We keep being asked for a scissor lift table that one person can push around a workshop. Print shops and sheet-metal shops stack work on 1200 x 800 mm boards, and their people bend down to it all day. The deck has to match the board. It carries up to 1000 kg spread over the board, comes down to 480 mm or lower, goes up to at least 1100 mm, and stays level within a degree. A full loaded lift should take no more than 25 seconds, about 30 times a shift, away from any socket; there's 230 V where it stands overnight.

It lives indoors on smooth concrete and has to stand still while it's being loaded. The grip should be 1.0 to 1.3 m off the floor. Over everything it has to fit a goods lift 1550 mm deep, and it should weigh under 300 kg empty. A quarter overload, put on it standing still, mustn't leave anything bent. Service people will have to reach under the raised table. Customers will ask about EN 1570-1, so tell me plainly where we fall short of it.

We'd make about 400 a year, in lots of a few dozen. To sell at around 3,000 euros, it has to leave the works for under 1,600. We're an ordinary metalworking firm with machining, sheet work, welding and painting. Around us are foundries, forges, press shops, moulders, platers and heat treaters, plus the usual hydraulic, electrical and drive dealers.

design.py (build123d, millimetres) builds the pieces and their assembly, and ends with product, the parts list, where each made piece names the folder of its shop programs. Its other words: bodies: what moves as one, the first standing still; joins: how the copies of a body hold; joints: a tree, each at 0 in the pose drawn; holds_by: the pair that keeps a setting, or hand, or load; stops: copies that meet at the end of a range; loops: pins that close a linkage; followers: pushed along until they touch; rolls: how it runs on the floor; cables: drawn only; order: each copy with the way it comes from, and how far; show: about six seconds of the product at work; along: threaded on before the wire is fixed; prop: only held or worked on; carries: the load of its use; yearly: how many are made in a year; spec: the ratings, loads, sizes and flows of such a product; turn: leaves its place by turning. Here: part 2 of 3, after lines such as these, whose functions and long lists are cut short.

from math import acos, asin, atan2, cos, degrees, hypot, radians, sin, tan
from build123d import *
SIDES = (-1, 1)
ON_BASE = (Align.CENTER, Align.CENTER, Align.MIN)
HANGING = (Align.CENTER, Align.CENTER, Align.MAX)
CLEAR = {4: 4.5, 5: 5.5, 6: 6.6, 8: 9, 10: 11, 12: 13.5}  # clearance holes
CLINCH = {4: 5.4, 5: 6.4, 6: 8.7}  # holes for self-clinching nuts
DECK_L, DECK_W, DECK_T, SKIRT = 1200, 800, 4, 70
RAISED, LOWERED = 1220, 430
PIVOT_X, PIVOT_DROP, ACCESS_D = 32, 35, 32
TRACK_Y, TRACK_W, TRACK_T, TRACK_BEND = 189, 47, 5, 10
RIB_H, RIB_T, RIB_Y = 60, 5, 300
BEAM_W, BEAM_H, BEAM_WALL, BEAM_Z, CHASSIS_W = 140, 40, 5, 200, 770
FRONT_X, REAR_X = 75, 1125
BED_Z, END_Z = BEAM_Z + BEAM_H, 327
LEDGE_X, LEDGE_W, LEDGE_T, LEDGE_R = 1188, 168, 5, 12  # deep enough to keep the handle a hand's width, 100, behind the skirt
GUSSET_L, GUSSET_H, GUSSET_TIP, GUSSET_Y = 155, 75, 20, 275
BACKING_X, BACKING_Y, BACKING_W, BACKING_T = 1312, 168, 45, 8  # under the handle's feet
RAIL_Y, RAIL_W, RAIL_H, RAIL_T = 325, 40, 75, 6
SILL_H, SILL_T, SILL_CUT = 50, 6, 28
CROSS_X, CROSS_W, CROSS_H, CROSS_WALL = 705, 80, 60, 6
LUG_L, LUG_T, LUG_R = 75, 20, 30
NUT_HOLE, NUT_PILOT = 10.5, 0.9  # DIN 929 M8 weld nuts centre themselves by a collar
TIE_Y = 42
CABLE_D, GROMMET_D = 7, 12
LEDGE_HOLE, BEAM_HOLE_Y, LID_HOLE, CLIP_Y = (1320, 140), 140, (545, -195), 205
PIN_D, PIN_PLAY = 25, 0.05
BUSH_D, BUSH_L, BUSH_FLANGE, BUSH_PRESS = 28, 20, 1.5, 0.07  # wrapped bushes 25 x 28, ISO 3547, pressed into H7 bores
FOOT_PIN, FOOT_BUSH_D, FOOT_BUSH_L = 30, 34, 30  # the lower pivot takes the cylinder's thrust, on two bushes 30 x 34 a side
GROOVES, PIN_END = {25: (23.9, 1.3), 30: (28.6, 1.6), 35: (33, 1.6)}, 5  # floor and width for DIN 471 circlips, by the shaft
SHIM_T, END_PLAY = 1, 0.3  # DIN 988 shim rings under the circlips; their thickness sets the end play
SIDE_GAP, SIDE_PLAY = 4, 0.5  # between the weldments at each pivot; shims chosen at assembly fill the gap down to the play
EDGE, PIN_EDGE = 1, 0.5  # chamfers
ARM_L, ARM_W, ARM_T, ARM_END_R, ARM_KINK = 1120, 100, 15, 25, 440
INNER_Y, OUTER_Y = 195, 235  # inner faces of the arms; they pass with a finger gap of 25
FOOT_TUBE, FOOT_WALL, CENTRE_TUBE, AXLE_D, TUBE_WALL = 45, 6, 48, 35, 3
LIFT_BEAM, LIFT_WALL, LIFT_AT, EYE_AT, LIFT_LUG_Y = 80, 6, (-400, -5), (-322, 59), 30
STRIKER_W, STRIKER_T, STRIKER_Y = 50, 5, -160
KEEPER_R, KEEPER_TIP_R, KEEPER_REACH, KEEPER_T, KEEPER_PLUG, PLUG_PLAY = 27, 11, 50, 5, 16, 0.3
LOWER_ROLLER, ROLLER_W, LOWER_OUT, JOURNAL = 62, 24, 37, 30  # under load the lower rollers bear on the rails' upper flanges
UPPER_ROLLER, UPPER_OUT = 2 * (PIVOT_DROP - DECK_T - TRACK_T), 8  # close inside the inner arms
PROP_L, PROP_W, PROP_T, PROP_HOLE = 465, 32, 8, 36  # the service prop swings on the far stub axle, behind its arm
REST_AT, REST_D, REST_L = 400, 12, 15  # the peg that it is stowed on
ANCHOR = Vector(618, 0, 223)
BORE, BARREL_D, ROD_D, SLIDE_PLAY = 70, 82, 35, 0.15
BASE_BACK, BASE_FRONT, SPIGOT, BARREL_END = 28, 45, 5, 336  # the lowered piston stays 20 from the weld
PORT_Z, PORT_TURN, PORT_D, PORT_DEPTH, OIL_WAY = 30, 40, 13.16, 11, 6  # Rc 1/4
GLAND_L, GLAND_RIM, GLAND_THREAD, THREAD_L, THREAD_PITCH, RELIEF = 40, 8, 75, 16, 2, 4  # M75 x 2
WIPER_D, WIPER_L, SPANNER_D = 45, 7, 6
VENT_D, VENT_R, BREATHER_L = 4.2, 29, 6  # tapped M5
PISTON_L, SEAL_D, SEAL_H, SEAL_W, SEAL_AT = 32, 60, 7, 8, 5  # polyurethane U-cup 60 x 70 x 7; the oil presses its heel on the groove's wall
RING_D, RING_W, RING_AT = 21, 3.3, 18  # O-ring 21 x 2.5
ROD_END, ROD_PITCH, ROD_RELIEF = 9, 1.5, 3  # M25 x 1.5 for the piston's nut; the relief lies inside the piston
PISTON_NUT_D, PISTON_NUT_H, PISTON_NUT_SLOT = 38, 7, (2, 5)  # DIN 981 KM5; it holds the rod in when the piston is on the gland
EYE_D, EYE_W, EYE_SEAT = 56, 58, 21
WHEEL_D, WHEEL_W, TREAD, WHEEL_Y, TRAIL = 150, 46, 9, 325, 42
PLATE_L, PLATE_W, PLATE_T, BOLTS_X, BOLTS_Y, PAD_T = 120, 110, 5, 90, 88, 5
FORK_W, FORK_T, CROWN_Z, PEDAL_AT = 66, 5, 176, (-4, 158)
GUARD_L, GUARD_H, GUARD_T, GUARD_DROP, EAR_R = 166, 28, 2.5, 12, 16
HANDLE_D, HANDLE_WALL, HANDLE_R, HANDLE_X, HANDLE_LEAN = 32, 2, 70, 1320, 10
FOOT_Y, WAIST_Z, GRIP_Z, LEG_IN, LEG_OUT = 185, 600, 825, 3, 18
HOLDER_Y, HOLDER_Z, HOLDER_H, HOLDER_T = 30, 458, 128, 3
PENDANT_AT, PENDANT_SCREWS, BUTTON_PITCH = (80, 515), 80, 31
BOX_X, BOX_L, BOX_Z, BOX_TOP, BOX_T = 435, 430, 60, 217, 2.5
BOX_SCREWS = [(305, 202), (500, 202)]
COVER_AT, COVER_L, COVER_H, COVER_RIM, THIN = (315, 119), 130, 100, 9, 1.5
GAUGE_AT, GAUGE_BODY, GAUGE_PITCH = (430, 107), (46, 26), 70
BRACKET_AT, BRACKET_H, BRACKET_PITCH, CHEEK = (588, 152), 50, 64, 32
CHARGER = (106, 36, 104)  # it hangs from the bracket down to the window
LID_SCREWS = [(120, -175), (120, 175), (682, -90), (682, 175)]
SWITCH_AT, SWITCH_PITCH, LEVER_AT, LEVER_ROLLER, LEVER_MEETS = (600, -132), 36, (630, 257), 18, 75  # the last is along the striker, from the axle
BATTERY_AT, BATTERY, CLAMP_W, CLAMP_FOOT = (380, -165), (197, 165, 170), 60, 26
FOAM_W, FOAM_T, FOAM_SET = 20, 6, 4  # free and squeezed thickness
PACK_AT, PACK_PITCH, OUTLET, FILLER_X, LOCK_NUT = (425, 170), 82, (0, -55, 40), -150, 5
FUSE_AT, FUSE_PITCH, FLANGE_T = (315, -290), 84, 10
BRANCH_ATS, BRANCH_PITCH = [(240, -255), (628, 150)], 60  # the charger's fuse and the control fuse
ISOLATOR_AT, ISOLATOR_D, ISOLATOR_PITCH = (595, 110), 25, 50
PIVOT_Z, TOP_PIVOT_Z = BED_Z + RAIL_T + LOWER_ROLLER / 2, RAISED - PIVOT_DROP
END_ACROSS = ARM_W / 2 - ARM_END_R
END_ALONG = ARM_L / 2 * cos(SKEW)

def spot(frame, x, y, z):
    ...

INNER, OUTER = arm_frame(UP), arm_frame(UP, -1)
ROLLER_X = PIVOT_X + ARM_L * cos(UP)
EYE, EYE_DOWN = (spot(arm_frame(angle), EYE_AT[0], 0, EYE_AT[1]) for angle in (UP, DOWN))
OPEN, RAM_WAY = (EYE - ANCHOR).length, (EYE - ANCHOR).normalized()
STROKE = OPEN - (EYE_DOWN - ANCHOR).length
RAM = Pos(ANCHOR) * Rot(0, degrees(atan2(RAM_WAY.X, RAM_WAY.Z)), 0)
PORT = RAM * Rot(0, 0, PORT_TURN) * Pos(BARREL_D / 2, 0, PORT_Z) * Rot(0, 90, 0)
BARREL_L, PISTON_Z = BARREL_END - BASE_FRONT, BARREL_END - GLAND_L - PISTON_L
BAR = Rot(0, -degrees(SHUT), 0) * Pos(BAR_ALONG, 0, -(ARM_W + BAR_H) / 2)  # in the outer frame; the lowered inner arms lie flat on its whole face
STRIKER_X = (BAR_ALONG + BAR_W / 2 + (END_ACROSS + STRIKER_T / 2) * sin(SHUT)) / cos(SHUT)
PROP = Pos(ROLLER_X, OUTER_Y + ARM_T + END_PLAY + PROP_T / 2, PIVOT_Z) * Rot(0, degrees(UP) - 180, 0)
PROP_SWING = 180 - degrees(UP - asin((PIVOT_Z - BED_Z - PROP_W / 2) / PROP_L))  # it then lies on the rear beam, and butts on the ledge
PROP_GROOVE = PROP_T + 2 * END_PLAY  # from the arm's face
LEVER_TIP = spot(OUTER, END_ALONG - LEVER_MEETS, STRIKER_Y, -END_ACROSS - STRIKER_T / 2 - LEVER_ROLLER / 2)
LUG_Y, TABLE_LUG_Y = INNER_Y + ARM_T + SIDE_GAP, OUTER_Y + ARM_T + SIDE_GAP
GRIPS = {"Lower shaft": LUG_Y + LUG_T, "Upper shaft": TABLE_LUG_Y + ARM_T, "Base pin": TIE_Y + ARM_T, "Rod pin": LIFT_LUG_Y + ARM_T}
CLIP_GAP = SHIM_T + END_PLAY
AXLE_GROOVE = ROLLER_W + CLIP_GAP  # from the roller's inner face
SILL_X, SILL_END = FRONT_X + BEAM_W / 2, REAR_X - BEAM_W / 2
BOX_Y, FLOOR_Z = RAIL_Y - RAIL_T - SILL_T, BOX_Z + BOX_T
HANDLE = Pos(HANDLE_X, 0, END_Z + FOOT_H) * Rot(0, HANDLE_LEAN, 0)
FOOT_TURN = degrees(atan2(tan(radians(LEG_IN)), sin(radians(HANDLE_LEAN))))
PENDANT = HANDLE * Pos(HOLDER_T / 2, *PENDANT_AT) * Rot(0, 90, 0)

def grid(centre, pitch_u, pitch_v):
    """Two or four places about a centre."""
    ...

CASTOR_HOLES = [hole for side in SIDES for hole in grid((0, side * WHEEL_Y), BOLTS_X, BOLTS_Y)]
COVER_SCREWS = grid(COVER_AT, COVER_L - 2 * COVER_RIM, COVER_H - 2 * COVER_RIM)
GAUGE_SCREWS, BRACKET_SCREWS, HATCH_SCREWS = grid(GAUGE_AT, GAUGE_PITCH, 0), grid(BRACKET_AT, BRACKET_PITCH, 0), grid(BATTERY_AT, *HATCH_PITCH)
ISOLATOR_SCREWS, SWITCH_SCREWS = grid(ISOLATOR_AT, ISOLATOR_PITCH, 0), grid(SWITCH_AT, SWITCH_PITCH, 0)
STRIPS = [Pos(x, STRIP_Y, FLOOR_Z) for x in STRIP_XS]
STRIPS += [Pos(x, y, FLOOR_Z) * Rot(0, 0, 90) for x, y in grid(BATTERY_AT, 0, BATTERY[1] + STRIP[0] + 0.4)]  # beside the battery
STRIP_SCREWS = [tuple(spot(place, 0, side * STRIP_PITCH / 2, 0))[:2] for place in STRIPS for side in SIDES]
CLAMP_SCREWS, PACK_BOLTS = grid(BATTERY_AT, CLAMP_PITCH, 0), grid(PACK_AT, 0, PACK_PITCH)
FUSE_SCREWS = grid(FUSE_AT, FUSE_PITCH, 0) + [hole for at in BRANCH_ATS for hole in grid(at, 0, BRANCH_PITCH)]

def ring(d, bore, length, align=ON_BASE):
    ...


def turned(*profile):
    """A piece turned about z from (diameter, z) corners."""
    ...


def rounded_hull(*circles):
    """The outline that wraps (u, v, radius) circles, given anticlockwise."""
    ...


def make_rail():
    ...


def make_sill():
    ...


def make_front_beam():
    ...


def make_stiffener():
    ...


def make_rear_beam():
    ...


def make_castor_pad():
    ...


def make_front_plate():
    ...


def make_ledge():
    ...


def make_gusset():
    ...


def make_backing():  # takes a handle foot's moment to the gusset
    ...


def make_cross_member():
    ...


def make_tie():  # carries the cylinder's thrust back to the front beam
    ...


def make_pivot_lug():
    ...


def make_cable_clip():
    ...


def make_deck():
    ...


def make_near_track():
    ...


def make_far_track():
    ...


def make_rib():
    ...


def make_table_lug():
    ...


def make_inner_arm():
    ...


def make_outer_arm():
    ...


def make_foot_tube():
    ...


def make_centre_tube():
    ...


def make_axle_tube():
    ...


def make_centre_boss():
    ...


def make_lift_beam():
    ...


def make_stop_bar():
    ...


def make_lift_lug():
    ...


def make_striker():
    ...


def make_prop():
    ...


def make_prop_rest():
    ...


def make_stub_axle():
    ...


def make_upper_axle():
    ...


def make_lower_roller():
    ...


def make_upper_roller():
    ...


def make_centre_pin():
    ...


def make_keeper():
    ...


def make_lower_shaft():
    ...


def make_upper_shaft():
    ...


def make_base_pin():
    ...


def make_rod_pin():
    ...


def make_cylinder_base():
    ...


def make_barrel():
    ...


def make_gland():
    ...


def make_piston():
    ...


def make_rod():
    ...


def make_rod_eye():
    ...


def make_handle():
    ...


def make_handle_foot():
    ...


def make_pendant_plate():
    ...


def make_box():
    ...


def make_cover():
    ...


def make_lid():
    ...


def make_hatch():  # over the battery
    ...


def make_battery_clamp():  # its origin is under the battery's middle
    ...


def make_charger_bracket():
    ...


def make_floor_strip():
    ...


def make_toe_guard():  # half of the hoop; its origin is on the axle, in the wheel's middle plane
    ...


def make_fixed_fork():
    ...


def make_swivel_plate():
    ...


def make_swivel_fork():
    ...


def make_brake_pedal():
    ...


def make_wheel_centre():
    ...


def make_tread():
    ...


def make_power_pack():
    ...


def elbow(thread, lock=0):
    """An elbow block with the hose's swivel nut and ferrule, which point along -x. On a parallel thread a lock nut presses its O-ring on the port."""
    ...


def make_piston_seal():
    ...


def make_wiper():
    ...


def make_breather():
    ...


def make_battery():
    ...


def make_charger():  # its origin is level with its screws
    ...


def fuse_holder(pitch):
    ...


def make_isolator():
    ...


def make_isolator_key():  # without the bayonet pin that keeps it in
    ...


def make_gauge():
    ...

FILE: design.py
def make_limit_switch():
    with BuildPart() as switch:
        Box(SWITCH_PITCH + 44, 26, 26, align=ON_BASE)
        fillet(switch.edges().filter_by(Axis.X).group_by(Axis.Z)[-1], 3)
        with GridLocations(SWITCH_PITCH, 0, 2, 1):
            Hole(CLEAR[4] / 2)
        with Locations(Plane.XZ * Pos(LEVER_AT[0] - SWITCH_AT[0], LEVER_AT[1] - BED_Z - THIN)):
            Hole(4.1)
    return switch.part

def make_limit_lever():
    tip = (LEVER_TIP.X - LEVER_AT[0], LEVER_TIP.Z - LEVER_AT[1])
    with BuildPart() as lever:
        with Locations(Plane.XZ):
            Cylinder(4, 24, align=ON_BASE)
        with BuildSketch(Plane.XZ.offset(20)):
            add(rounded_hull((0, 0, 8), (*tip, 6)))
        extrude(amount=4)
        with Locations(Plane.XZ * Pos(*tip, 24)):
            Cylinder(LEVER_ROLLER / 2, 8, align=ON_BASE)
            Cylinder(3, 10, align=ON_BASE)
    return lever.part


def make_pendant_base():  # x runs down, z out of the plate
    with BuildPart() as base:
        with BuildSketch():
            RectangleRounded(110, 72, 8)
        extrude(amount=22)
        with BuildSketch(Plane.YZ.offset(55)):  # cable gland
            with Locations((0, 14)):
                RegularPolygon(11, 6, major_radius=False)
        extrude(amount=12)
        with Locations((67, 0, 14)):
            Sphere(10)
        with Locations((59, -28, 0)):  # hanging eye
            add(ring(12, 5, 3))
        add(make_pendant_cover(), mode=Mode.SUBTRACT)
        with Locations(Rot(180, 0, 0)):
            with GridLocations(PENDANT_SCREWS, 0, 2, 1):
                Hole(4 / 2, 11)
    return base.part


def make_pendant_cover():
    with BuildPart() as cover:
        with BuildSketch(Plane.XY.offset(13)):
            RectangleRounded(110, 72, 8)
        extrude(amount=27)
        fillet(cover.edges().group_by(Axis.Z)[-1], 5)
        with BuildSketch(Plane.XZ):  # its ends reach further down over the base
            with Locations((0, 13)):
                Trapezoid(68, 9, 70, align=(Align.CENTER, Align.MIN))
        extrude(amount=36, both=True, mode=Mode.SUBTRACT)
        with Locations((0, 0, 40)):
            with GridLocations(BUTTON_PITCH, 0, 3, 1):
                Cylinder(14, 8)
                Cylinder(10.1, 20, mode=Mode.SUBTRACT)
            with GridLocations(88, 50, 2, 2):
                Hole(3, 3)
                with Locations((0, 0, -3)):
                    Cylinder(2.5, 4)  # screw heads
    return cover.part


def make_button():
    with BuildPart() as button:
        Cylinder(10, 13, align=ON_BASE)
        fillet(button.edges().sort_by(Axis.Z)[-1], 1.5)
    return button.part


def make_stop_button():  # its mushroom head stays clear of the collar when pressed
    with BuildPart() as button:
        Cylinder(10, 15, align=ON_BASE)
        with Locations((0, 0, 15)):
            Cylinder(15, 9, align=ON_BASE)
        fillet(button.edges().sort_by(Axis.Z)[-1], 3)
    return button.part


# Standard parts
def hex_bolt(d, length):
    flats, head = {8: (13, 5.3), 10: (16, 6.4), 12: (18, 7.5)}[d]
    with BuildPart() as bolt:
        with BuildSketch():
            RegularPolygon(flats / 2, 6, major_radius=False)
        extrude(amount=head)
        Cylinder(d / 2, length, align=HANGING)
    return bolt.part


def cap_screw(d, length):
    with BuildPart() as screw:
        Cylinder({5: 8.5, 6: 10, 8: 13}[d] / 2, d, align=ON_BASE)
        Cylinder(d / 2, length, align=HANGING)
        with BuildSketch(Plane.XY.offset(d)):
            RegularPolygon(0.4 * d, 6, major_radius=False)
        extrude(amount=-d / 2, mode=Mode.SUBTRACT)
    return screw.part


def pan_screw(d, length):
    across, head = {4: (8, 3.1), 5: (9.5, 3.7), 6: (12, 4.6)}[d]
    with BuildPart() as screw:
        Cylinder(across / 2, head, align=ON_BASE)
        fillet(screw.edges().sort_by(Axis.Z)[-1], head / 2)
        Cylinder(d / 2, length, align=HANGING)
        with Locations((0, 0, head)):
            Box(d, d / 5, head, mode=Mode.SUBTRACT)
            Box(d / 5, d, head, mode=Mode.SUBTRACT)
    return screw.part


def nut(d, flats, height):
    with BuildPart() as piece:
        with BuildSketch():
            RegularPolygon(flats / 2, 6, major_radius=False)
            Circle(d / 2, mode=Mode.SUBTRACT)
        extrude(amount=height)
    return piece.part


def make_weld_nut():
    with BuildPart() as piece:
        add(nut(8, 14, 6.5))
        add(ring(NUT_HOLE - 0.1, 8, NUT_PILOT, HANGING))
    return piece.part


def make_piston_nut():
    with BuildPart() as piece:
        add(ring(PISTON_NUT_D, PIN_D, PISTON_NUT_H))
        with PolarLocations(PISTON_NUT_D / 2, 4):
            Box(*PISTON_NUT_SLOT, PISTON_NUT_H, align=(Align.MAX, Align.CENTER, Align.MIN), mode=Mode.SUBTRACT)
    return piece.part


def clinch_nut(d, body, height):
    return turned((d, -0.9), (CLINCH[d], -0.9), (CLINCH[d], 0), (body, 0), (body, height), (d, height))


def make_bush():
    return ring(BUSH_D + BUSH_PRESS, PIN_D, BUSH_L)


def make_foot_bush():
    return ring(FOOT_BUSH_D + BUSH_PRESS, FOOT_PIN, FOOT_BUSH_L)


def make_flanged_bush():
    return turned((PIN_D, -ARM_T), (BUSH_D + BUSH_PRESS, -ARM_T), (BUSH_D + BUSH_PRESS, 0), (35, 0), (35, BUSH_FLANGE), (PIN_D, BUSH_FLANGE))


def shim(d, t=SHIM_T):
    return ring(1.4 * d, d, t)


def circlip(d):  # without its plier lugs
    floor, width = GROOVES[d]
    with BuildPart() as clip:
        add(ring(1.2 * d, floor, width - 0.1))
        Box(2, d, 4, align=(Align.CENTER, Align.MAX, Align.CENTER), mode=Mode.SUBTRACT)
    return clip.part


def grommet(t, barb):
    with BuildPart() as piece:
        Cylinder(16 / 2, 2, align=ON_BASE)
        with Locations((0, 0, -t)):
            Cylinder(barb / 2, 2, align=HANGING)
        fillet(piece.edges().filter_by(GeomType.CIRCLE), 0.8)
        Cylinder(GROMMET_D / 2, t, align=HANGING)
        Hole(8 / 2)
    return piece.part


# Places
def facing(side, x, y, z):
    """A place y from the middle plane on the near (-1) or far (1) side; its z points outward."""
    return Pos(x, side * y, z) * Rot(-90 * side, 0, 0)


def pair(x, y, z, frame=Pos()):
    return [frame * facing(side, x, y, z) for side in SIDES]


def both(x, y, z, frame=Pos()):
    return [frame * Pos(x, side * y, z) for side in SIDES]


def on_wall(side, places, out=0):
    return [facing(side, x, BOX_Y + out, z) for x, z in places]


def from_below(places, z):
    return [Pos(x, y, z) * Rot(180, 0, 0) for x, y in places]


ACROSS = Rot(-90, 0, 0)
AXLES = pair(END_ALONG, OUTER_Y + ARM_T, -END_ACROSS, OUTER) + [place * Rot(180, 0, 0) for place in pair(END_ALONG, INNER_Y, END_ACROSS, INNER)]
ROLLER_FACES = [place * Pos(0, 0, out) for place, out in zip(AXLES, (LOWER_OUT, LOWER_OUT, UPPER_OUT, UPPER_OUT))]
ROLLER_MIDDLES = [place * Pos(0, 0, ROLLER_W / 2) for place in ROLLER_FACES]
PINS = {"Lower shaft": Pos(PIVOT_X, 0, PIVOT_Z), "Upper shaft": Pos(PIVOT_X, 0, TOP_PIVOT_Z), "Base pin": Pos(ANCHOR), "Rod pin": Pos(EYE)}
SMALL_PINS = ("Upper shaft", "Base pin", "Rod pin")
CIRCLIPS = [place * Pos(0, 0, AXLE_GROOVE) for place in ROLLER_FACES] + [place for name in SMALL_PINS for place in pair(0, GRIPS[name] + CLIP_GAP, 0, PINS[name])]
FOOT_CLIPS = pair(PIVOT_X, GRIPS["Lower shaft"] + CLIP_GAP, PIVOT_Z)
FLANGES = pair(0, OUTER_Y - SIDE_GAP, 0, INNER) + pair(PIVOT_X, OUTER_Y + ARM_T, TOP_PIVOT_Z)
FILL = SIDE_GAP - SIDE_PLAY
KEEPERS = pair(0, OUTER_Y + ARM_T, 0, OUTER)

FIXED, SWIVELS = both(FRONT_X, WHEEL_Y, 0), both(REAR_X, WHEEL_Y, 0)
WHEELS = both(FRONT_X, WHEEL_Y, WHEEL_D / 2) + both(REAR_X + TRAIL, WHEEL_Y, WHEEL_D / 2)
PEDALS = [place * Pos(PEDAL_AT[0], 0, PEDAL_AT[1]) for place in SWIVELS]
FRONT_BOLTS, REAR_BOLTS = ([(x + u, y) for u, y in CASTOR_HOLES] for x in (FRONT_X, REAR_X))
BEAM_MID, UNDER_DECK, LID_TOP = BEAM_Z + BEAM_H / 2, RAISED - DECK_T, BED_Z + THIN
BRACKET = Pos(BRACKET_AT[0], BOX_T - BOX_Y, BRACKET_AT[1])
ISOLATOR = facing(1, ISOLATOR_AT[0], BOX_Y - BOX_T, ISOLATOR_AT[1])
PACK, BATTERY_PLACE, FUSE = (Pos(*place, FLOOR_Z) for place in (PACK_AT, BATTERY_AT, FUSE_AT))
BRANCHES = [Pos(*place, FLOOR_Z) * Rot(0, 0, 90) for place in BRANCH_ATS]
CLAMPS = [BATTERY_PLACE * Rot(0, 0, turn) for turn in (180, 0)]
PACK_PORT = PACK * Pos(OUTLET) * Rot(90, 0, -90)
BUTTONS = [PENDANT * Pos(n * BUTTON_PITCH, 0, 33) for n in (0, 1, -1)]  # up, down, and the emergency stop above them

if __name__ == "__main__":
    assembly = Compound(children=[
        Pos(FRONT_X, 0, BEAM_MID) * make_front_beam(),  # Front beam-1
        Pos(REAR_X, 0, BEAM_MID) * make_rear_beam(),  # Rear beam-1
        *[place * make_stiffener() for place in both(FRONT_X, LUG_Y + LUG_T / 2, BED_Z - BEAM_WALL)],  # Stiffener

        *[Pos(0, s * RAIL_Y, BED_Z + RAIL_H / 2) * Rot(90 - 90 * s, 0, 0) * make_rail() for s in SIDES],  # Rail
        *[place * make_sill() for place in both(0, BOX_Y + SILL_T / 2, BED_Z)],  # Sill
        Pos(CROSS_X, 0, BED_Z - CROSS_H / 2) * make_cross_member(),  # Cross member-1
        *[place * make_tie() for place in both(ANCHOR.X, TIE_Y + ARM_T / 2, ANCHOR.Z)],  # Tie
        Pos(0, 0, END_Z) * make_front_plate(),  # Front plate-1
        *[place * make_pivot_lug() for place in both(PIVOT_X, LUG_Y + LUG_T / 2, PIVOT_Z)],  # Pivot lug
        Pos(LEDGE_X, 0, END_Z) * make_ledge(),  # Ledge-1
        *[place * make_gusset() for place in both(LEDGE_X + LEDGE_T, GUSSET_Y, END_Z - LEDGE_T)],  # Gusset
        *[Pos(BACKING_X, s * BACKING_Y, END_Z - LEDGE_T - BACKING_T / 2) * Rot(90 - 90 * s, 0, 0) * make_backing() for s in SIDES],  # Backing
        *[place * make_castor_pad() for place in both(FRONT_X, WHEEL_Y, BEAM_Z - PAD_T)],  # Castor pad
        *[Pos(x, y, BEAM_Z + BEAM_WALL) * make_weld_nut() for x, y in FRONT_BOLTS + REAR_BOLTS],  # Weld nut
        *[place * make_cable_clip() for place in from_below(grid((CROSS_X, CLIP_Y), 40, 0), BED_Z - CROSS_H)],  # Cable clip
        *[place * make_fixed_fork() for place in FIXED],  # Fixed fork
        *[place * make_swivel_plate() for place in SWIVELS],  # Swivel plate
        *[place * make_swivel_fork() for place in SWIVELS],  # Swivel fork
        *[place * make_brake_pedal() for place in PEDALS],  # Brake pedal
        *[place * ACROSS * make_wheel_centre() for place in WHEELS[:2]],  # Front wheel
        *[place * ACROSS * make_tread() for place in WHEELS[:2]],  # Front tread
        *[place * ACROSS * make_wheel_centre() for place in WHEELS[2:]],  # Rear wheel
        *[place * ACROSS * make_tread() for place in WHEELS[2:]],  # Rear tread
        *[place * Rot(0, 0, turn) * make_toe_guard() for place in WHEELS[2:] for turn in (0, 180)],  # Toe guard
        *[place * facing(1, 0, FORK_W / 2 + GUARD_T, 0) * hex_bolt(12, 90) for place in WHEELS[2:]],  # Axle bolt
        *[place * facing(-1, 0, FORK_W / 2 + GUARD_T, 0) * nut(12, 18, 14.4) for place in WHEELS[2:]],  # Axle nut
        *[place * hex_bolt(8, 25) for place in from_below(FRONT_BOLTS, BEAM_Z - PAD_T - PLATE_T)],  # Castor bolt
        *[place * hex_bolt(8, 20) for place in from_below(REAR_BOLTS, BEAM_Z - PLATE_T)],  # Swivel bolt
        *[place * make_inner_arm() for place in both(0, INNER_Y + ARM_T / 2, 0, INNER)],  # Inner arm
        PINS["Lower shaft"] * ACROSS * make_foot_tube(),  # Foot tube-1
        INNER * ACROSS * make_centre_tube(),  # Centre tube-1
        *[place * make_centre_boss() for place in pair(0, INNER_Y + ARM_T, 0, INNER)],  # Centre boss
        INNER * Pos(LIFT_AT[0], 0, LIFT_AT[1]) * make_lift_beam(),  # Lift beam-1
        *[place * make_lift_lug() for place in both(EYE_AT[0], LIFT_LUG_Y + ARM_T / 2, EYE_AT[1], INNER)],  # Lift lug
        *[place * make_outer_arm() for place in both(0, OUTER_Y + ARM_T / 2, 0, OUTER)],  # Outer arm
        Pos(ROLLER_X, 0, PIVOT_Z) * ACROSS * make_axle_tube(),  # Axle tube-1
        OUTER * BAR * make_stop_bar(),  # Stop bar-1
        OUTER * Pos(STRIKER_X, STRIKER_Y, -END_ACROSS) * make_striker(),  # Striker-1
        *[place * make_stub_axle() for place in AXLES[:2]],  # Stub axle
        *[place * make_upper_axle() for place in AXLES[2:]],  # Upper axle
        PROP * make_prop(),  # Prop-1
        PROP * Pos(REST_AT, -PROP_T / 2 - END_PLAY, (PROP_W + REST_D) / 2) * ACROSS * make_prop_rest(),  # Prop rest-1
        AXLES[1] * Pos(0, 0, PROP_GROOVE) * circlip(AXLE_D),  # Prop circlip-1
        *[place * make_lower_roller() for place in ROLLER_FACES[:2]],  # Lower roller
        *[place * make_upper_roller() for place in ROLLER_FACES[2:]],  # Upper roller
        *[place * Pos(0, 0, -BUSH_L / 2) * make_bush() for place in ROLLER_MIDDLES],  # Bush
        *[place * make_bush() for place in pair(ANCHOR.X, BARREL_D / 2 - BUSH_L - 4, ANCHOR.Z) + pair(EYE.X, EYE_W / 2 - BUSH_L, EYE.Z)],  # Bush
        *[place * make_foot_bush() for n in (1, 2) for place in pair(PIVOT_X, INNER_Y + ARM_T - n * FOOT_BUSH_L, PIVOT_Z)],  # Foot bush
        *[place * make_flanged_bush() for place in FLANGES],  # Flanged bush
        *[place * shim(FOOT_PIN, FILL) for place in pair(PIVOT_X, INNER_Y + ARM_T, PIVOT_Z)],  # Foot side shim
        *[place * Pos(0, 0, BUSH_FLANGE) * shim(PIN_D, FILL - BUSH_FLANGE) for place in FLANGES],  # Side shim
        *[place * make_centre_pin() for place in KEEPERS],  # Centre pin
        *[place * make_keeper() for place in KEEPERS],  # Keeper
        *[place * Pos(KEEPER_REACH, 0, KEEPER_T) * cap_screw(8, 20) for place in KEEPERS],  # Keeper screw
        PINS["Lower shaft"] * ACROSS * make_lower_shaft(),  # Lower shaft-1
        PINS["Upper shaft"] * ACROSS * make_upper_shaft(),  # Upper shaft-1
        PINS["Base pin"] * ACROSS * make_base_pin(),  # Base pin-1
        PINS["Rod pin"] * ACROSS * make_rod_pin(),  # Rod pin-1
        *[place * Pos(0, 0, -SHIM_T) * shim(FOOT_PIN) for place in FOOT_CLIPS],  # Foot shim
        *[place * circlip(FOOT_PIN) for place in FOOT_CLIPS],  # Foot circlip
        *[place * Pos(0, 0, -SHIM_T) * shim(PIN_D) for place in CIRCLIPS],  # Shim
        *[place * circlip(PIN_D) for place in CIRCLIPS],  # Circlip
        RAM * Pos(0, 0, PISTON_Z) * Rot(0, 180, 0) * make_piston_nut(),  # Piston nut-1
        RAM * make_cylinder_base(),  # Cylinder base-1
        RAM * Pos(0, 0, BASE_FRONT) * make_barrel(),  # Barrel-1
        RAM * Pos(0, 0, BARREL_END) * make_gland(),  # Gland-1
        RAM * Pos(0, 0, BARREL_END + GLAND_RIM - WIPER_L) * make_wiper(),  # Wiper-1
        RAM * Pos(-VENT_R, 0, BARREL_END + GLAND_RIM) * make_breather(),  # Breather-1
        RAM * Pos(0, 0, PISTON_Z) * make_piston(),  # Piston-1
        RAM * Pos(0, 0, PISTON_Z + SEAL_AT + SEAL_W - SEAL_H) * make_piston_seal(),  # Piston seal-1
        RAM * Pos(0, 0, PISTON_Z + RING_AT + RING_W / 2) * Torus((RING_D + 2.5) / 2, 2.5 / 2),  # O-ring-1
        RAM * Pos(0, 0, PISTON_Z) * make_rod(),  # Rod-1
        RAM * Pos(0, 0, OPEN) * make_rod_eye(),  # Rod eye-1
        PORT * elbow(PORT_D),  # Cylinder elbow-1
        Pos(DECK_L / 2, 0, RAISED) * make_deck(),  # Deck-1
        Pos(0, -TRACK_Y, UNDER_DECK) * make_near_track(),  # Near track-1
        Pos(0, TRACK_Y, UNDER_DECK) * make_far_track(),  # Far track-1
        *[place * make_rib() for place in both(0, RIB_Y, UNDER_DECK)],  # Rib
        *[place * make_table_lug() for y in (TRACK_Y - TRACK_W, TABLE_LUG_Y) for place in both(PIVOT_X, y + ARM_T / 2, TOP_PIVOT_Z)],  # Table lug
        HANDLE * make_handle(),  # Handle-1
        *[Pos(HANDLE_X, s * FOOT_Y, END_Z) * Rot(0, 0, -s * FOOT_TURN) * make_handle_foot() for s in SIDES],  # Handle foot
        *[place * hex_bolt(12, 25) for place in from_below(grid((HANDLE_X, 0), 0, 2 * FOOT_Y), END_Z - LEDGE_T - BACKING_T)],  # Handle bolt
        HANDLE * make_pendant_plate(),  # Pendant plate-1
        PENDANT * make_pendant_base(),  # Pendant base-1
        PENDANT * make_pendant_cover(),  # Pendant cover-1
        BUTTONS[0] * make_button(),  # Up button-1
        BUTTONS[1] * make_button(),  # Down button-1
        BUTTONS[2] * make_stop_button(),  # Stop button-1
        Pos(HANDLE_X - 60, 0, END_Z) * Box(60, 120, 1, align=ON_BASE),  # Load plate-1
        make_box(),  # Box-1
        *[place * Rot(180, 0, 0) * clinch_nut(6, 11, 4) for s in SIDES for place in on_wall(s, BOX_SCREWS, -BOX_T)],  # Box nut
        *[place * cap_screw(6, 16) for s in SIDES for place in on_wall(s, BOX_SCREWS, SILL_T)],  # Box screw
        on_wall(-1, [COVER_AT])[0] * make_cover(),  # Cover-1
        on_wall(-1, [GAUGE_AT])[0] * make_gauge(),  # Gauge-1
        BRACKET * make_charger_bracket(),  # Charger bracket-1
        BRACKET * Pos(0, CHEEK - 4, 0) * make_charger(),  # Charger-1
        *[place * Rot(180, 0, 0) * clinch_nut(4, 7.9, 2) for place in on_wall(-1, COVER_SCREWS + GAUGE_SCREWS, -BOX_T)],  # Small nut
        *[place * pan_screw(4, 8) for place in on_wall(-1, COVER_SCREWS, THIN) + on_wall(-1, GAUGE_SCREWS, 3)],  # Small screw
        *[BRACKET * Pos(0, CHEEK - 10, 0) * Rot(0, s * 90, 0) * Pos(0, 0, CHARGER[0] / 2 + BOX_T) * pan_screw(4, 12) for s in SIDES],  # Housing screw
        *[PENDANT * place * pan_screw(4, 12) for place in from_below(grid((0, 0), PENDANT_SCREWS, 0), -HOLDER_T)],  # Housing screw
        *[place * Rot(180, 0, 0) * clinch_nut(5, 8.7, 2) for place in on_wall(-1, BRACKET_SCREWS, -2 * BOX_T)],  # Bracket nut
        *[place * pan_screw(5, 8) for place in on_wall(-1, BRACKET_SCREWS) + from_below(STRIP_SCREWS, BOX_Z)],  # Panel screw
        *[place * pan_screw(5, 20) for place in on_wall(1, ISOLATOR_SCREWS) + from_below(FUSE_SCREWS, BOX_Z)],  # Flange screw
        *[place * Rot(180, 0, 0) * nut(5, 8, 6.2) for place in on_wall(1, ISOLATOR_SCREWS, -BOX_T - FLANGE_T) + from_below(FUSE_SCREWS, FLOOR_Z + FLANGE_T)],  # Flange nut
        *[place * make_floor_strip() for place in STRIPS],  # Floor strip
        ISOLATOR * make_isolator(),  # Isolator-1
        ISOLATOR * Pos(0, 0, 2) * make_isolator_key(),  # Isolator key-1
        FUSE * fuse_holder(FUSE_PITCH),  # Fuse-1
        BRANCHES[0] * fuse_holder(BRANCH_PITCH),  # Charger fuse-1
        BRANCHES[1] * fuse_holder(BRANCH_PITCH),  # Control fuse-1
        BATTERY_PLACE * make_battery(),  # Battery-1
        *[place * make_battery_clamp() for place in CLAMPS],  # Battery clamp
        *[place * Pos((BATTERY[0] - FOAM_W) / 2 - THIN, 0, BATTERY[2] + FOAM_SET) * Box(FOAM_W, CLAMP_W, FOAM_T, align=HANGING) for place in CLAMPS],  # Foam pad
        *[place * pan_screw(6, 12) for place in from_below(CLAMP_SCREWS, BOX_Z)],  # Clamp screw
        *[Pos(x, y, FLOOR_Z + THIN) * nut(6, 10, 7) for x, y in CLAMP_SCREWS],  # Clamp nut
        PACK * make_power_pack(),  # Power pack-1
        PACK_PORT * elbow(16.66, LOCK_NUT),  # Pack elbow-1
        *[place * hex_bolt(10, 20) for place in from_below(PACK_BOLTS, BOX_Z)],  # Pack bolt
        Pos(0, 0, BED_Z) * make_lid(),  # Lid-1

        *[Pos(x, y, LID_TOP) * cap_screw(5, 8) for x, y in LID_SCREWS],  # Lid screw
        Pos(*BATTERY_AT, LID_TOP) * make_hatch(),  # Hatch-1
        *[Pos(x, y, LID_TOP + THIN) * cap_screw(5, 8) for x, y in HATCH_SCREWS],  # Lid screw
        *[place * clinch_nut(5, 8.7, 2) for place in from_below(HATCH_SCREWS, BED_Z)],  # Hatch nut
        Pos(*SWITCH_AT, LID_TOP) * make_limit_switch(),  # Limit switch-1
        Pos(LEVER_AT[0], SWITCH_AT[1], LEVER_AT[1]) * make_limit_lever(),  # Limit lever-1

        *[place * clinch_nut(4, 7.9, 2) for place in from_below(SWITCH_SCREWS, BED_Z)],  # Small nut
        *[Pos(x, y, LID_TOP + 26) * pan_screw(4, 30) for x, y in SWITCH_SCREWS],  # Switch screw
        Pos(*LEDGE_HOLE, END_Z) * grommet(LEDGE_T, 14),  # Ledge grommet-1
        *[Pos(REAR_X + s * BEAM_W / 2, BEAM_HOLE_Y, BEAM_MID) * Rot(0, s * 90, 0) * grommet(BEAM_WALL, 14) for s in SIDES],  # Beam grommet
        Pos(*LID_HOLE, LID_TOP) * grommet(THIN, 16),  # Lid grommet-1
    ])


def copies(name, *numbers):
    return [f"{name}-{n}" for n in numbers or (1, 2)]


def joined(how, these, those):
    """Joins two lists copy by copy; a list of one is joined to all of the other."""
    return [[a, b, how] for a, b in zip(these, those * len(these) if len(those) == 1 else those)]


def made(finish, material, *names, **more):
    return {name: {"folder": name.lower().replace(" ", "_"), "material": material, "finish": finish, **more} for name in names}


def bought(name, material, finish, grams, **more):
    return {"bought": name, "material": material, "finish": finish, "grams": grams, **more}


def thread(d, pitch, start, end, male=False):
    return {"male": male, "d": d, "pitch": pitch, "from": start, "to": end}


def hinge(name, on, moves, at, axis=(0, 1, 0), **more):
    return {"name": name, "type": "hinge", "on": on, "moves": moves, "at": at, "axis": axis, **more}


def put(names, way, travel=60, **more):
    return {"put": names, "from": way, "travel": travel, **more}


def from_sides(names, travel=60, way=1):
    """Two steps: the first half of the copies comes from the near side, the rest from the far side."""
    half = len(names) // 2
    return [put(names[:half], (0, -way, 0), travel), put(names[half:], (0, way, 0), travel)]


def clip_on(near, far, aside, out=PIN_END, names=("Shim", "Circlip")):
    """A shim, then a circlip, on both ends of a shaft; they come from aside, and slide on by out."""
    return [{"put": [f"{name}-{n}"], "path": [(0, side * out, 0), aside]} for name in names for n, side in zip((near, far), SIDES)]


def over_rail(names, rise):
    """Comes in over the near rail, under the raised arms: the way by which the battery is changed."""
    return {"put": names, "path": [(0, 0, rise), (0, -350, 0)]}


def group(name, first, *steps):
    return {"group": name, "steps": [{"put": first}, *steps]}


def lead(d, colour, *points):
    """A cable through (place, direction) points; it is on the chassis unless a point names its body first."""
    return {"d": d, "finish": colour + " rubber", "through": [["chassis", *point][-3:] for point in points]}


def axis_of(frame, x, y, z):
    return spot(frame, x, y, z) - frame.position


S235, S355, YELLOW, ZINC = "mild steel S235", "structural steel S355", "#f5b60a paint", "zinc steel"
X, Y, Z, NX, NY, NZ = (1, 0, 0), (0, 1, 0), (0, 0, 1), (-1, 0, 0), (0, -1, 0), (0, 0, -1)
FIXED_CASTOR = "fixed castor, polyurethane on cast iron 150 x 46, plate 120 x 110, 450 kg"
SWIVEL_CASTOR = "swivel castor with side brake, polyurethane on cast iron 150 x 46, plate 120 x 110, 450 kg"
STATION = "pendant station, two spring-return buttons and a latching emergency stop, 12 V 5 A, with cable gland"
SWITCH, KEY_SWITCH = "limit switch with adjustable roller lever, normally closed, 5 A", "battery isolator switch with key, 12 V 200 A"
CORNERS, HANDS = ("near front", "far front", "near rear", "far rear"), ("near", "far")
ROLLERS = dict(zip(("near lower", "far lower", "near upper", "far upper"), copies("Lower roller") + copies("Upper roller")))
TYRES, STUBS = copies("Front tread") + copies("Rear tread"), copies("Stub axle") + copies("Upper axle")
TABLE_LUGS, FOOT_BUSHES = copies("Table lug", 1, 2, 3, 4), copies("Foot bush", 1, 2, 3, 4)
TIP, BRAKE_ON = Rot(0, 12, 0), 8.3  # the cylinder and the table go in tipped; the pedal's angle with the shoe on the tread
PLUS, MINUS = (spot(BATTERY_PLACE, s * (BATTERY[0] / 2 - 20), 60, BATTERY[2] - 14) for s in SIDES)
FUSE_IN, FUSE_OUT = (spot(FUSE, s * (FUSE_PITCH / 2 - 17), 0, 30) for s in SIDES)
CHARGE_IN, CHARGE_OUT, CONTROL_OUT, CONTROL_IN = (spot(place, s * (BRANCH_PITCH / 2 - 17), 0, 30) for place in BRANCHES for s in SIDES)
KEY_IN, KEY_OUT = (spot(ISOLATOR, 0, s * 11, -48) for s in SIDES)
PACK_PLUS, PACK_MINUS, PACK_CONTROL = spot(PACK, 108, 0, 150), spot(PACK, 72, 0, 150), spot(PACK, 120, 0, 120)
CHARGER_PLUS, CHARGER_MINUS = (spot(BRACKET, s * 12, CHEEK + 14, 0) for s in SIDES)
GAUGE_PLUS, GAUGE_MINUS = ((GAUGE_AT[0] + s * 10, 22 - BOX_Y, GAUGE_AT[1]) for s in SIDES)
CLIP_Z = BED_Z - CROSS_H - CABLE_D / 2 - 0.2  # the pendant's cable, under the cross member

product = {
    "name": "Battery-hydraulic scissor lift trolley, 1000 kg",
    "yearly": 400,
    "pieces": {
        **made(YELLOW, S235, "Ledge", "Gusset", "Backing", "Stiffener", "Rail", "Sill", "Castor pad", "Cable clip", "Deck", "Rib",
               "Table lug", "Centre tube", "Axle tube", "Stop bar", "Striker", "Prop", "Prop rest", "Box", "Lid", "Hatch", "Cover", "Charger bracket"),
        **made(YELLOW, S355, "Front beam", "Rear beam", "Cross member", "Tie", "Pivot lug", "Inner arm", "Outer arm", "Centre boss", "Lift beam",
               "Lift lug", "Foot tube", "Stub axle", "Upper axle", "Front plate", "Near track", "Far track"),
        **made("#eceeee paint", S235, "Handle", "Handle foot", "Pendant plate"),
        **made("#2b2b2d paint", S235, "Floor strip"),
        **made("#2b2b2d paint", S355, "Cylinder base", "Rod eye"),
        **made("#2b2b2d paint", S355, "Barrel", threads=[thread(GLAND_THREAD, THREAD_PITCH, (0, 0, BARREL_L), (0, 0, BARREL_L - THREAD_L))]),
        **made("chrome", S355, "Rod", threads=[thread(PIN_D, ROD_PITCH, (0, 0, -ROD_END), (0, 0, EDGE), True)]),
        **made("blackened steel", "cast iron", "Gland", threads=[thread(GLAND_THREAD, THREAD_PITCH, (0, 0, -RELIEF), (0, 0, -THREAD_L), True)]),
        **made("cast iron", "cast iron", "Piston"),
        **made(ZINC, S235, "Keeper", "Toe guard", "Battery clamp"),
        **made(ZINC, "steel C45", "Lower roller", "Upper roller", "Centre pin"),
        **made(ZINC, "alloy steel 42CrMo4", "Upper shaft"),
        **made("chrome", "alloy steel 42CrMo4", "Lower shaft", "Base pin", "Rod pin"),  # tempered bar as sold; the base pin is hardened further
        "Fixed fork": bought(FIXED_CASTOR, ZINC, ZINC, 1200),
        "Front wheel": bought(FIXED_CASTOR, "cast iron", "#55555a paint", 1700),
        "Front tread": bought(FIXED_CASTOR, "polyurethane", "#d2301c plastic", 210),
        "Swivel plate": bought(SWIVEL_CASTOR, ZINC, ZINC, 800),
        "Swivel fork": bought(SWIVEL_CASTOR, ZINC, ZINC, 800),
        "Brake pedal": bought(SWIVEL_CASTOR, ZINC, ZINC, 130),
        "Rear wheel": bought(SWIVEL_CASTOR, "cast iron", "#55555a paint", 1700),
        "Rear tread": bought(SWIVEL_CASTOR, "polyurethane", "#d2301c plastic", 210),
        "Power pack": bought("hydraulic power pack 12 V 800 W, 2.4 l/min, 1.5 l tank, with contactor, check valve, relief valve set to 195 bar and "
                             "flow-controlled lowering valve", "steel", "black paint", 7000,
                             threads=[thread(16.66, 1.337, OUTLET, Vector(OUTLET) + (0, 14, 0)), *[thread(10, 1.5, (0, y, 0), (0, y, 22)) for _, y in grid((0, 0), 0, PACK_PITCH)]]),
        "Pack elbow": bought("adjustable hydraulic elbow G 3/8 with O-ring, lock nut and hose end DN6, 400 bar", "steel", ZINC, 150,
                             threads=[thread(16.66, 1.337, (0, 0, 0), (0, 0, -10), True)]),
        "Cylinder elbow": bought("hydraulic elbow R 1/4 with hose-burst valve and hose end DN6, 400 bar", "steel", "blackened steel", 150,
                                 threads=[thread(PORT_D, 1.337, (0, 0, 0), (0, 0, -10), True)]),
        "Piston seal": bought("piston U-cup seal 60 x 70 x 7, polyurethane 93 Shore A, 400 bar", "TPU", "blue rubber", 7),
        "Piston nut": bought("slotted lock nut DIN 981 KM5, M25 x 1.5, 38 x 7", "steel", "steel", 30, threads=[thread(PIN_D, ROD_PITCH, (0, 0, 0), (0, 0, PISTON_NUT_H))]),
        "Wiper": bought("metal-cased rod wiper 35 x 45 x 7", "rubber NBR", "black rubber", 12),
        "Breather": bought("sintered breather plug M5", "brass", "brass", 2, threads=[thread(5, 0.8, (0, 0, 0), (0, 0, -BREATHER_L), True)]),
        "O-ring": {"bought": "ORING 21x2.5", "material": "rubber NBR"},
        "Battery": bought("sealed lead-acid battery 12 V 40 Ah, with terminal covers and lifting strap", "ABS", "black plastic", 12500),
        "Foam pad": bought("self-adhesive EPDM foam strip 20 x 6, 60 long", "foam", "black rubber", 1),
        "Charger": bought("sealed automatic battery charger 230 V to 12 V 6 A, double insulated, with fused C8 inlet and detachable mains lead", "ABS V0", "black plastic", 500,
                          threads=[thread(4, 0.7, (s * CHARGER[0] / 2, -6, 0), (s * (CHARGER[0] / 2 - 11), -6, 0)) for s in SIDES]),
        **{name: bought(f"fuse {amps} A 32 V in a bolt-down holder with cover", "PA6-GF30", "black plastic", grams)
           for name, amps, grams in (("Fuse", 125, 90), ("Charger fuse", 10, 40), ("Control fuse", 5, 40))},
        "Isolator": bought(KEY_SWITCH, "PA6-GF30", "black plastic", 120),
        "Isolator key": bought(KEY_SWITCH, "PA6-GF30", "red plastic", 10),
        "Gauge": bought("battery charge indicator 12 V", "ABS", "#3a3a40 plastic", 40),
        "Limit switch": bought(SWITCH, "zinc", "#55555a paint", 120),
        "Limit lever": bought(SWITCH, ZINC, ZINC, 25),
        "Pendant base": bought(STATION, "ABS", "#55555f plastic", 110, threads=[thread(4, 0.7, (x, 0, 0), (x, 0, 11)) for x, _ in grid((0, 0), PENDANT_SCREWS, 0)]),
        "Pendant cover": bought(STATION, "ABS", "#ecc81e plastic", 60),
        "Up button": bought(STATION, "ABS", "white plastic", 4),
        "Down button": bought(STATION, "ABS", "black plastic", 4),
        "Stop button": bought(STATION, "ABS", "red plastic", 8),
        "Load plate": bought("self-adhesive engraved label 120 x 60 x 1: max. 1000 kg, spread over the board, never bunched in the middle", "ABS", "white plastic", 8),
        "Bush": bought("wrapped composite bush 25 x 28 x 20", "mild steel strip with sintered bronze and PTFE lining", "tin-plated steel", 19),
        "Flanged bush": bought("flanged composite bush 25 x 28 x 16.5, flange 35", "mild steel strip with sintered bronze and PTFE lining", "tin-plated steel", 19),
        "Foot bush": bought("wrapped composite bush 30 x 34 x 30", "mild steel strip with sintered bronze and PTFE lining", "tin-plated steel", 46),
        "Circlip": bought("shaft circlip DIN 471 25 x 1.2, groove 23.9 x 1.3", "spring steel", "blackened spring steel", 1.8, flexible=True),
        "Foot circlip": bought("shaft circlip DIN 471 30 x 1.5, groove 28.6 x 1.6", "spring steel", "blackened spring steel", 3.3, flexible=True),
        "Prop circlip": bought("shaft circlip DIN 471 35 x 1.5, groove 33 x 1.6", "spring steel", "blackened spring steel", 4, flexible=True),
        "Shim": bought("shim ring 25 x 35 x 1, steel, DIN 988", "steel", "steel", 3.7),
        "Foot shim": bought("shim ring 30 x 42 x 1, steel, DIN 988", "steel", "steel", 5.3),
        "Side shim": bought("pack of shim rings 25 x 35, 2 thick, steel, DIN 988", "steel", "steel", 7.4),
        "Foot side shim": bought("pack of shim rings 30 x 42, 3.5 thick, steel, DIN 988", "steel", "steel", 18.6),
        "Weld nut": bought("weld nut DIN 929 M8", S235, YELLOW, 5, threads=[thread(8, 1.25, (0, 0, -NUT_PILOT), (0, 0, 6.5))]),
        **{f"{name} grommet": bought(f"rubber grommet for a 12 mm hole, 12 x 8, {t} mm panel", "rubber", "black rubber", 1, flexible=True)
           for name, t in (("Ledge", LEDGE_T), ("Beam", BEAM_WALL), ("Lid", THIN))},
        **{name: {"bought": size} for name, size in {
            "Castor bolt": "ISO4017 M8x25", "Swivel bolt": "ISO4017 M8x20", "Axle bolt": "ISO4017 M12x90", "Axle nut": "ISO7040 M12",
            "Handle bolt": "ISO4017 M12x25", "Pack bolt": "ISO4017 M10x20", "Box screw": "ISO4762 M6x16", "Box nut": "CLINCH M6",
            "Clamp screw": "ISO7045 M6x12", "Clamp nut": "ISO7040 M6", "Flange screw": "ISO7045 M5x20", "Flange nut": "ISO7040 M5",
            "Panel screw": "ISO7045 M5x8", "Bracket nut": "CLINCH M5", "Small screw": "ISO7045 M4x8", "Small nut": "CLINCH M4",
            "Housing screw": "ISO7045 M4x12", "Switch screw": "ISO7045 M4x30", "Hatch nut": "CLINCH M5"}.items()},
        "Keeper screw": {"bought": "ISO4762 M8x20", "finish": "blackened steel"},
        "Lid screw": {"bought": "ISO4762 M5x8", "finish": "blackened steel"},
    },
    "bodies": {  # shafts and pins float between their circlips; each is counted to the lugs that carry it
        "chassis": ["Front beam-1"],
        "inner frame": [*copies("Inner arm"), "Foot tube-1", "Centre tube-1", *copies("Centre boss"), "Lift beam-1", *copies("Lift lug"), "Rod pin-1",
                        *copies("Upper axle"), *copies("Shim", 3, 4, 9, 10), *FOOT_BUSHES, *copies("Flanged bush"), *copies("Circlip", 3, 4, 9, 10)],
        "outer frame": [*copies("Outer arm"), "Axle tube-1", "Stop bar-1", "Striker-1", *copies("Stub axle"), *copies("Flanged bush", 3, 4), "Prop rest-1",
                        "Prop circlip-1", *copies("Centre pin"), *copies("Keeper"), *copies("Keeper screw"), *copies("Side shim"), *copies("Shim"), *copies("Circlip")],
        "table": ["Deck-1", "Near track-1", "Far track-1", *copies("Rib"), *TABLE_LUGS, "Upper shaft-1", *copies("Side shim", 3, 4),
                  *copies("Shim", 5, 6), *copies("Circlip", 5, 6)],
        "barrel": ["Barrel-1", "Cylinder base-1", "Gland-1", "Wiper-1", "Breather-1", "Cylinder elbow-1", *copies("Bush", 5, 6)],
        "rod": ["Rod-1", "Rod eye-1", "Piston-1", "Piston seal-1", "O-ring-1", "Piston nut-1", *copies("Bush", 7, 8)],
        **{f"{name} roller": [copy, f"Bush-{n}"] for n, (name, copy) in enumerate(ROLLERS.items(), 1)},
        **{f"{name} wheel": [tyre.replace("tread", "wheel"), tyre] for name, tyre in zip(CORNERS, TYRES)},
        **{f"{hand} fork": [f"Swivel fork-{n}", f"Axle bolt-{n}", f"Axle nut-{n}", *copies("Toe guard", 2 * n - 1, 2 * n)] for n, hand in enumerate(HANDS, 1)},
        **{f"{hand} pedal": [f"Brake pedal-{n}"] for n, hand in enumerate(HANDS, 1)},
        "up button": ["Up button-1"], "down button": ["Down button-1"], "stop button": ["Stop button-1"], "limit lever": ["Limit lever-1"], "key": ["Isolator key-1"], "prop": ["Prop-1"],
    },
    "joins": [  # MIG welds; the weld nuts are held on jig bolts and tacked through the beams' open ends, and a keeper is welded to its pin from outside
        *joined("weld", copies("Weld nut", *range(1, 9)) + copies("Stiffener") + copies("Castor pad") + copies("Tie") + copies("Pivot lug") + ["Front plate-1"], ["Front beam-1"]),
        *joined("weld", copies("Weld nut", *range(9, 17)) + ["Ledge-1"], ["Rear beam-1"]),
        *[join for end in ("Front beam-1", "Rear beam-1", "Cross member-1") for join in joined("weld", copies("Rail") + copies("Sill"), [end])],
        *joined("weld", copies("Sill"), copies("Rail")),
        *joined("weld", copies("Tie") + copies("Cable clip"), ["Cross member-1"]),
        *joined("weld", copies("Rail") + copies("Pivot lug"), ["Front plate-1"]),
        *joined("weld", copies("Rail") + copies("Gusset") + copies("Backing"), ["Ledge-1"]),
        *joined("weld", copies("Backing"), copies("Gusset")),
        *[join for bar in ("Foot tube-1", "Centre tube-1", "Lift beam-1") for join in joined("weld", copies("Inner arm"), [bar])],
        *[join for bar in ("Axle tube-1", "Stop bar-1") for join in joined("weld", copies("Outer arm") + ["Striker-1"], [bar])],
        *joined("weld", copies("Lift lug"), ["Lift beam-1"]),
        *joined("weld", copies("Centre boss"), copies("Inner arm")),
        *joined("weld", STUBS + ["Prop rest-1"], copies("Outer arm") + copies("Inner arm") + ["Outer arm-2"]),
        *joined("weld", copies("Centre pin"), copies("Keeper")),
        *joined("weld", ["Near track-1", "Far track-1", *copies("Rib"), *TABLE_LUGS], ["Deck-1"]),
        *joined("weld", ["Near track-1", "Far track-1"], TABLE_LUGS[:2]),
        *joined("weld", copies("Handle foot") + ["Pendant plate-1"], ["Handle-1"]),
        *joined("weld", copies("Toe guard", 1, 3) + ["Barrel-1", "Rod-1"], copies("Toe guard", 2, 4) + ["Cylinder base-1", "Rod eye-1"]),
        *joined("press", copies("Bush", *range(1, 9)), [*ROLLERS.values(), *["Cylinder base-1"] * 2, *["Rod eye-1"] * 2]),
        *joined("press", copies("Flanged bush", 1, 2, 3, 4) + FOOT_BUSHES[:2], copies("Centre boss") + copies("Outer arm") + copies("Inner arm")),
        *joined("press", FOOT_BUSHES, ["Foot tube-1"]),
        *joined("press", copies("Box nut", 1, 2, 3, 4) + copies("Small nut", *range(1, 7)), ["Box-1"]),
        *joined("press", copies("Small nut", 7, 8) + copies("Hatch nut", 1, 2, 3, 4), ["Lid-1"]),
        *joined("press", copies("Bracket nut"), ["Charger bracket-1"]),
        *joined("glue", copies("Foam pad"), copies("Battery clamp")),
        ["Load plate-1", "Ledge-1", "glue"],
        ["Wiper-1", "Gland-1", "press"],
        *joined("snap", copies("Circlip", *range(1, 11)), STUBS + [f"{name}-1" for name in SMALL_PINS for _ in SIDES]),
        *joined("snap", copies("Foot circlip"), ["Lower shaft-1"]),
        ["Prop circlip-1", "Stub axle-2", "snap"],
    ],
    "joints": [
        hinge("cylinder swing", "chassis", "barrel", ANCHOR),
        {"name": "lift", "type": "slide", "on": "barrel", "moves": "rod", "at": EYE, "axis": RAM_WAY, "range": [-STROKE, 0],
         "holds_by": ["Piston seal-1", "Barrel-1"]},  # not by friction: oil trapped between this seal and the pack's check valve holds it
        hinge("lower pivot", "chassis", "inner frame", PINS["Lower shaft"].position),
        hinge("centre pivot", "inner frame", "outer frame", INNER.position),
        hinge("upper pivot", "outer frame", "table", PINS["Upper shaft"].position),
        hinge("prop", "outer frame", "prop", PROP.position, range=[0, PROP_SWING]),  # swung back with the table up, it blocks the rollers
        *[hinge(f"{name} roller", "outer frame" if "lower" in name else "inner frame", f"{name} roller", place.position)
          for name, place in zip(ROLLERS, ROLLER_MIDDLES)],
        *[hinge(f"{hand} swivel", "chassis", f"{hand} fork", spot(place, 0, 0, CROWN_Z), Z) for hand, place in zip(HANDS, SWIVELS)],
        *[hinge(f"{name} wheel", on, f"{name} wheel", place.position) for name, on, place in zip(CORNERS, ("chassis", "chassis", "near fork", "far fork"), WHEELS)],
        *[hinge(f"{hand} brake", f"{hand} fork", f"{hand} pedal", place.position, range=[0, BRAKE_ON], holds_by=[f"Brake pedal-{n}", f"Swivel fork-{n}"])
          for n, (hand, place) in enumerate(zip(HANDS, PEDALS), 1)],  # until the shoe meets the tread; it then latches past centre
        *[{"name": name, "type": "slide", "on": "chassis", "moves": name, "at": place.position, "axis": axis_of(place, *NZ), "range": [0, 3]}
          for name, place in zip(("up button", "down button", "stop button"), BUTTONS)],
        hinge("limit lever", "chassis", "limit lever", (LEVER_AT[0], SWITCH_AT[1], LEVER_AT[1]), range=[0, 20]),  # from pressed to free, without overtravel
        hinge("isolator", "chassis", "key", ISOLATOR.position, range=[0, 90]),
    ],
    "loops": [
        {"between": ["rod", "inner frame"], "at": EYE, "axis": Y},
        *[{"between": ["chassis" if "lower" in name else "table", f"{name} roller"], "type": "slot", "at": place.position, "axis": Y, "along": X}
          for name, place in zip(ROLLERS, ROLLER_MIDDLES)],
    ],
    # The limit switch is set to stop the pump just before the piston meets the gland
    "stops": [{"joint": "lift", "at": 0, "between": ["Piston-1", "Gland-1"]}, {"joint": "lift", "at": -STROKE, "between": ["Inner arm-1", "Stop bar-1"]},
              {"joint": "prop", "at": 0, "between": ["Prop-1", "Prop rest-1"]}, {"joint": "prop", "at": PROP_SWING, "between": ["Prop-1", "Rear beam-1"]}],
    "followers": [{"joint": "limit lever", "between": ["Limit lever-1", "Striker-1"], "toward": 1}],
    "rolls": {"along": X, "wheels": [[f"{name} wheel", tyre] for name, tyre in zip(CORNERS, TYRES)]},

    "cables": [
        lead(CABLE_D, "black", (spot(PENDANT, 76, 0, 14), axis_of(PENDANT, *X)), ((*LEDGE_HOLE, END_Z), NZ), ((*LEDGE_HOLE, END_Z - 15), NZ),
             ((REAR_X + BEAM_W / 2, BEAM_HOLE_Y, BEAM_MID), NX), ((SILL_END, BEAM_HOLE_Y, BEAM_MID), NX), ((940, BOX_Y - 15, 200), NX),
             *[((CROSS_X - s * CROSS_W / 2, CLIP_Y, CLIP_Z), NX) for s in SIDES],
             (PACK_CONTROL, NX)),  # pendant: feed, up and down cores, the feed through the emergency stop; it enters the box's open end, and bends to 28 or more
        lead(5, "black", ((SWITCH_AT[0] - 40, SWITCH_AT[1], LID_TOP + 13), NX), ((*LID_HOLE, BED_Z), NZ), ((540, -70, 165), Y), ((580, 110, 170), Y),
             (PACK_CONTROL, NX)),  # limit switch, in the up core
        lead(13, "black", (spot(PACK_PORT, -62, 0, 13 + LOCK_NUT), axis_of(PACK_PORT, *NX)), ((416, 95, 227), (0, -0.3, 1)), ((452, 60, 304), (1, -0.5, 0.7)),
             ("barrel", spot(PORT, -62, 0, 13), axis_of(PORT, *X))),  # compact hose DN6, 400 bar, rated to a bend radius of 50; it bends to 70
        # Motor circuit, 25 mm2, bent to a radius of 30 or more; ring lugs lie flat on the contactor's studs, under the lid
        lead(10, "red", (PLUS, NX), ((250, -205, 190), NY), (FUSE_IN, NZ)),
        lead(10, "red", (FUSE_OUT, X), ((470, -280, 80), X), ((560, -100, 80), Y), ((600, 120, KEY_IN.Z), Y), (KEY_IN, Y)),
        lead(10, "red", (KEY_OUT, NX), ((PACK_PLUS.X, KEY_OUT.Y, 155), Z), (PACK_PLUS, NY)),
        lead(10, "black", (MINUS, (1, 0.5, 0.2)), ((520, -75, 165), NZ), ((510, -20, 110), Y), (PACK_MINUS, Y)),  # under the ties
        lead(3, "red", (KEY_OUT, NY), (CONTROL_IN, NZ)),  # control circuit and gauge, behind the isolator
        lead(3, "red", (CONTROL_OUT, Z), (PACK_CONTROL, NX)),
        lead(3, "red", (CONTROL_OUT, Z), ((560, -200, 100), NY), (GAUGE_PLUS, NY)),
        lead(3, "black", (GAUGE_MINUS, Y), ((520, -230, 150), Y), (MINUS, NX)),
        lead(3, "red", (CHARGER_PLUS, Y), ((480, -258, 150), NX), (CHARGE_IN, NZ)),  # charging circuit, ahead of the isolator
        lead(3, "red", (CHARGE_OUT, Z), (FUSE_OUT, NZ)),
        lead(3, "black", (CHARGER_MINUS, Y), (MINUS, NX)),
    ],
    "order": [
        {"put": ["Front beam-1", "Rear beam-1"]},
        *from_sides(copies("Stiffener"), 190),
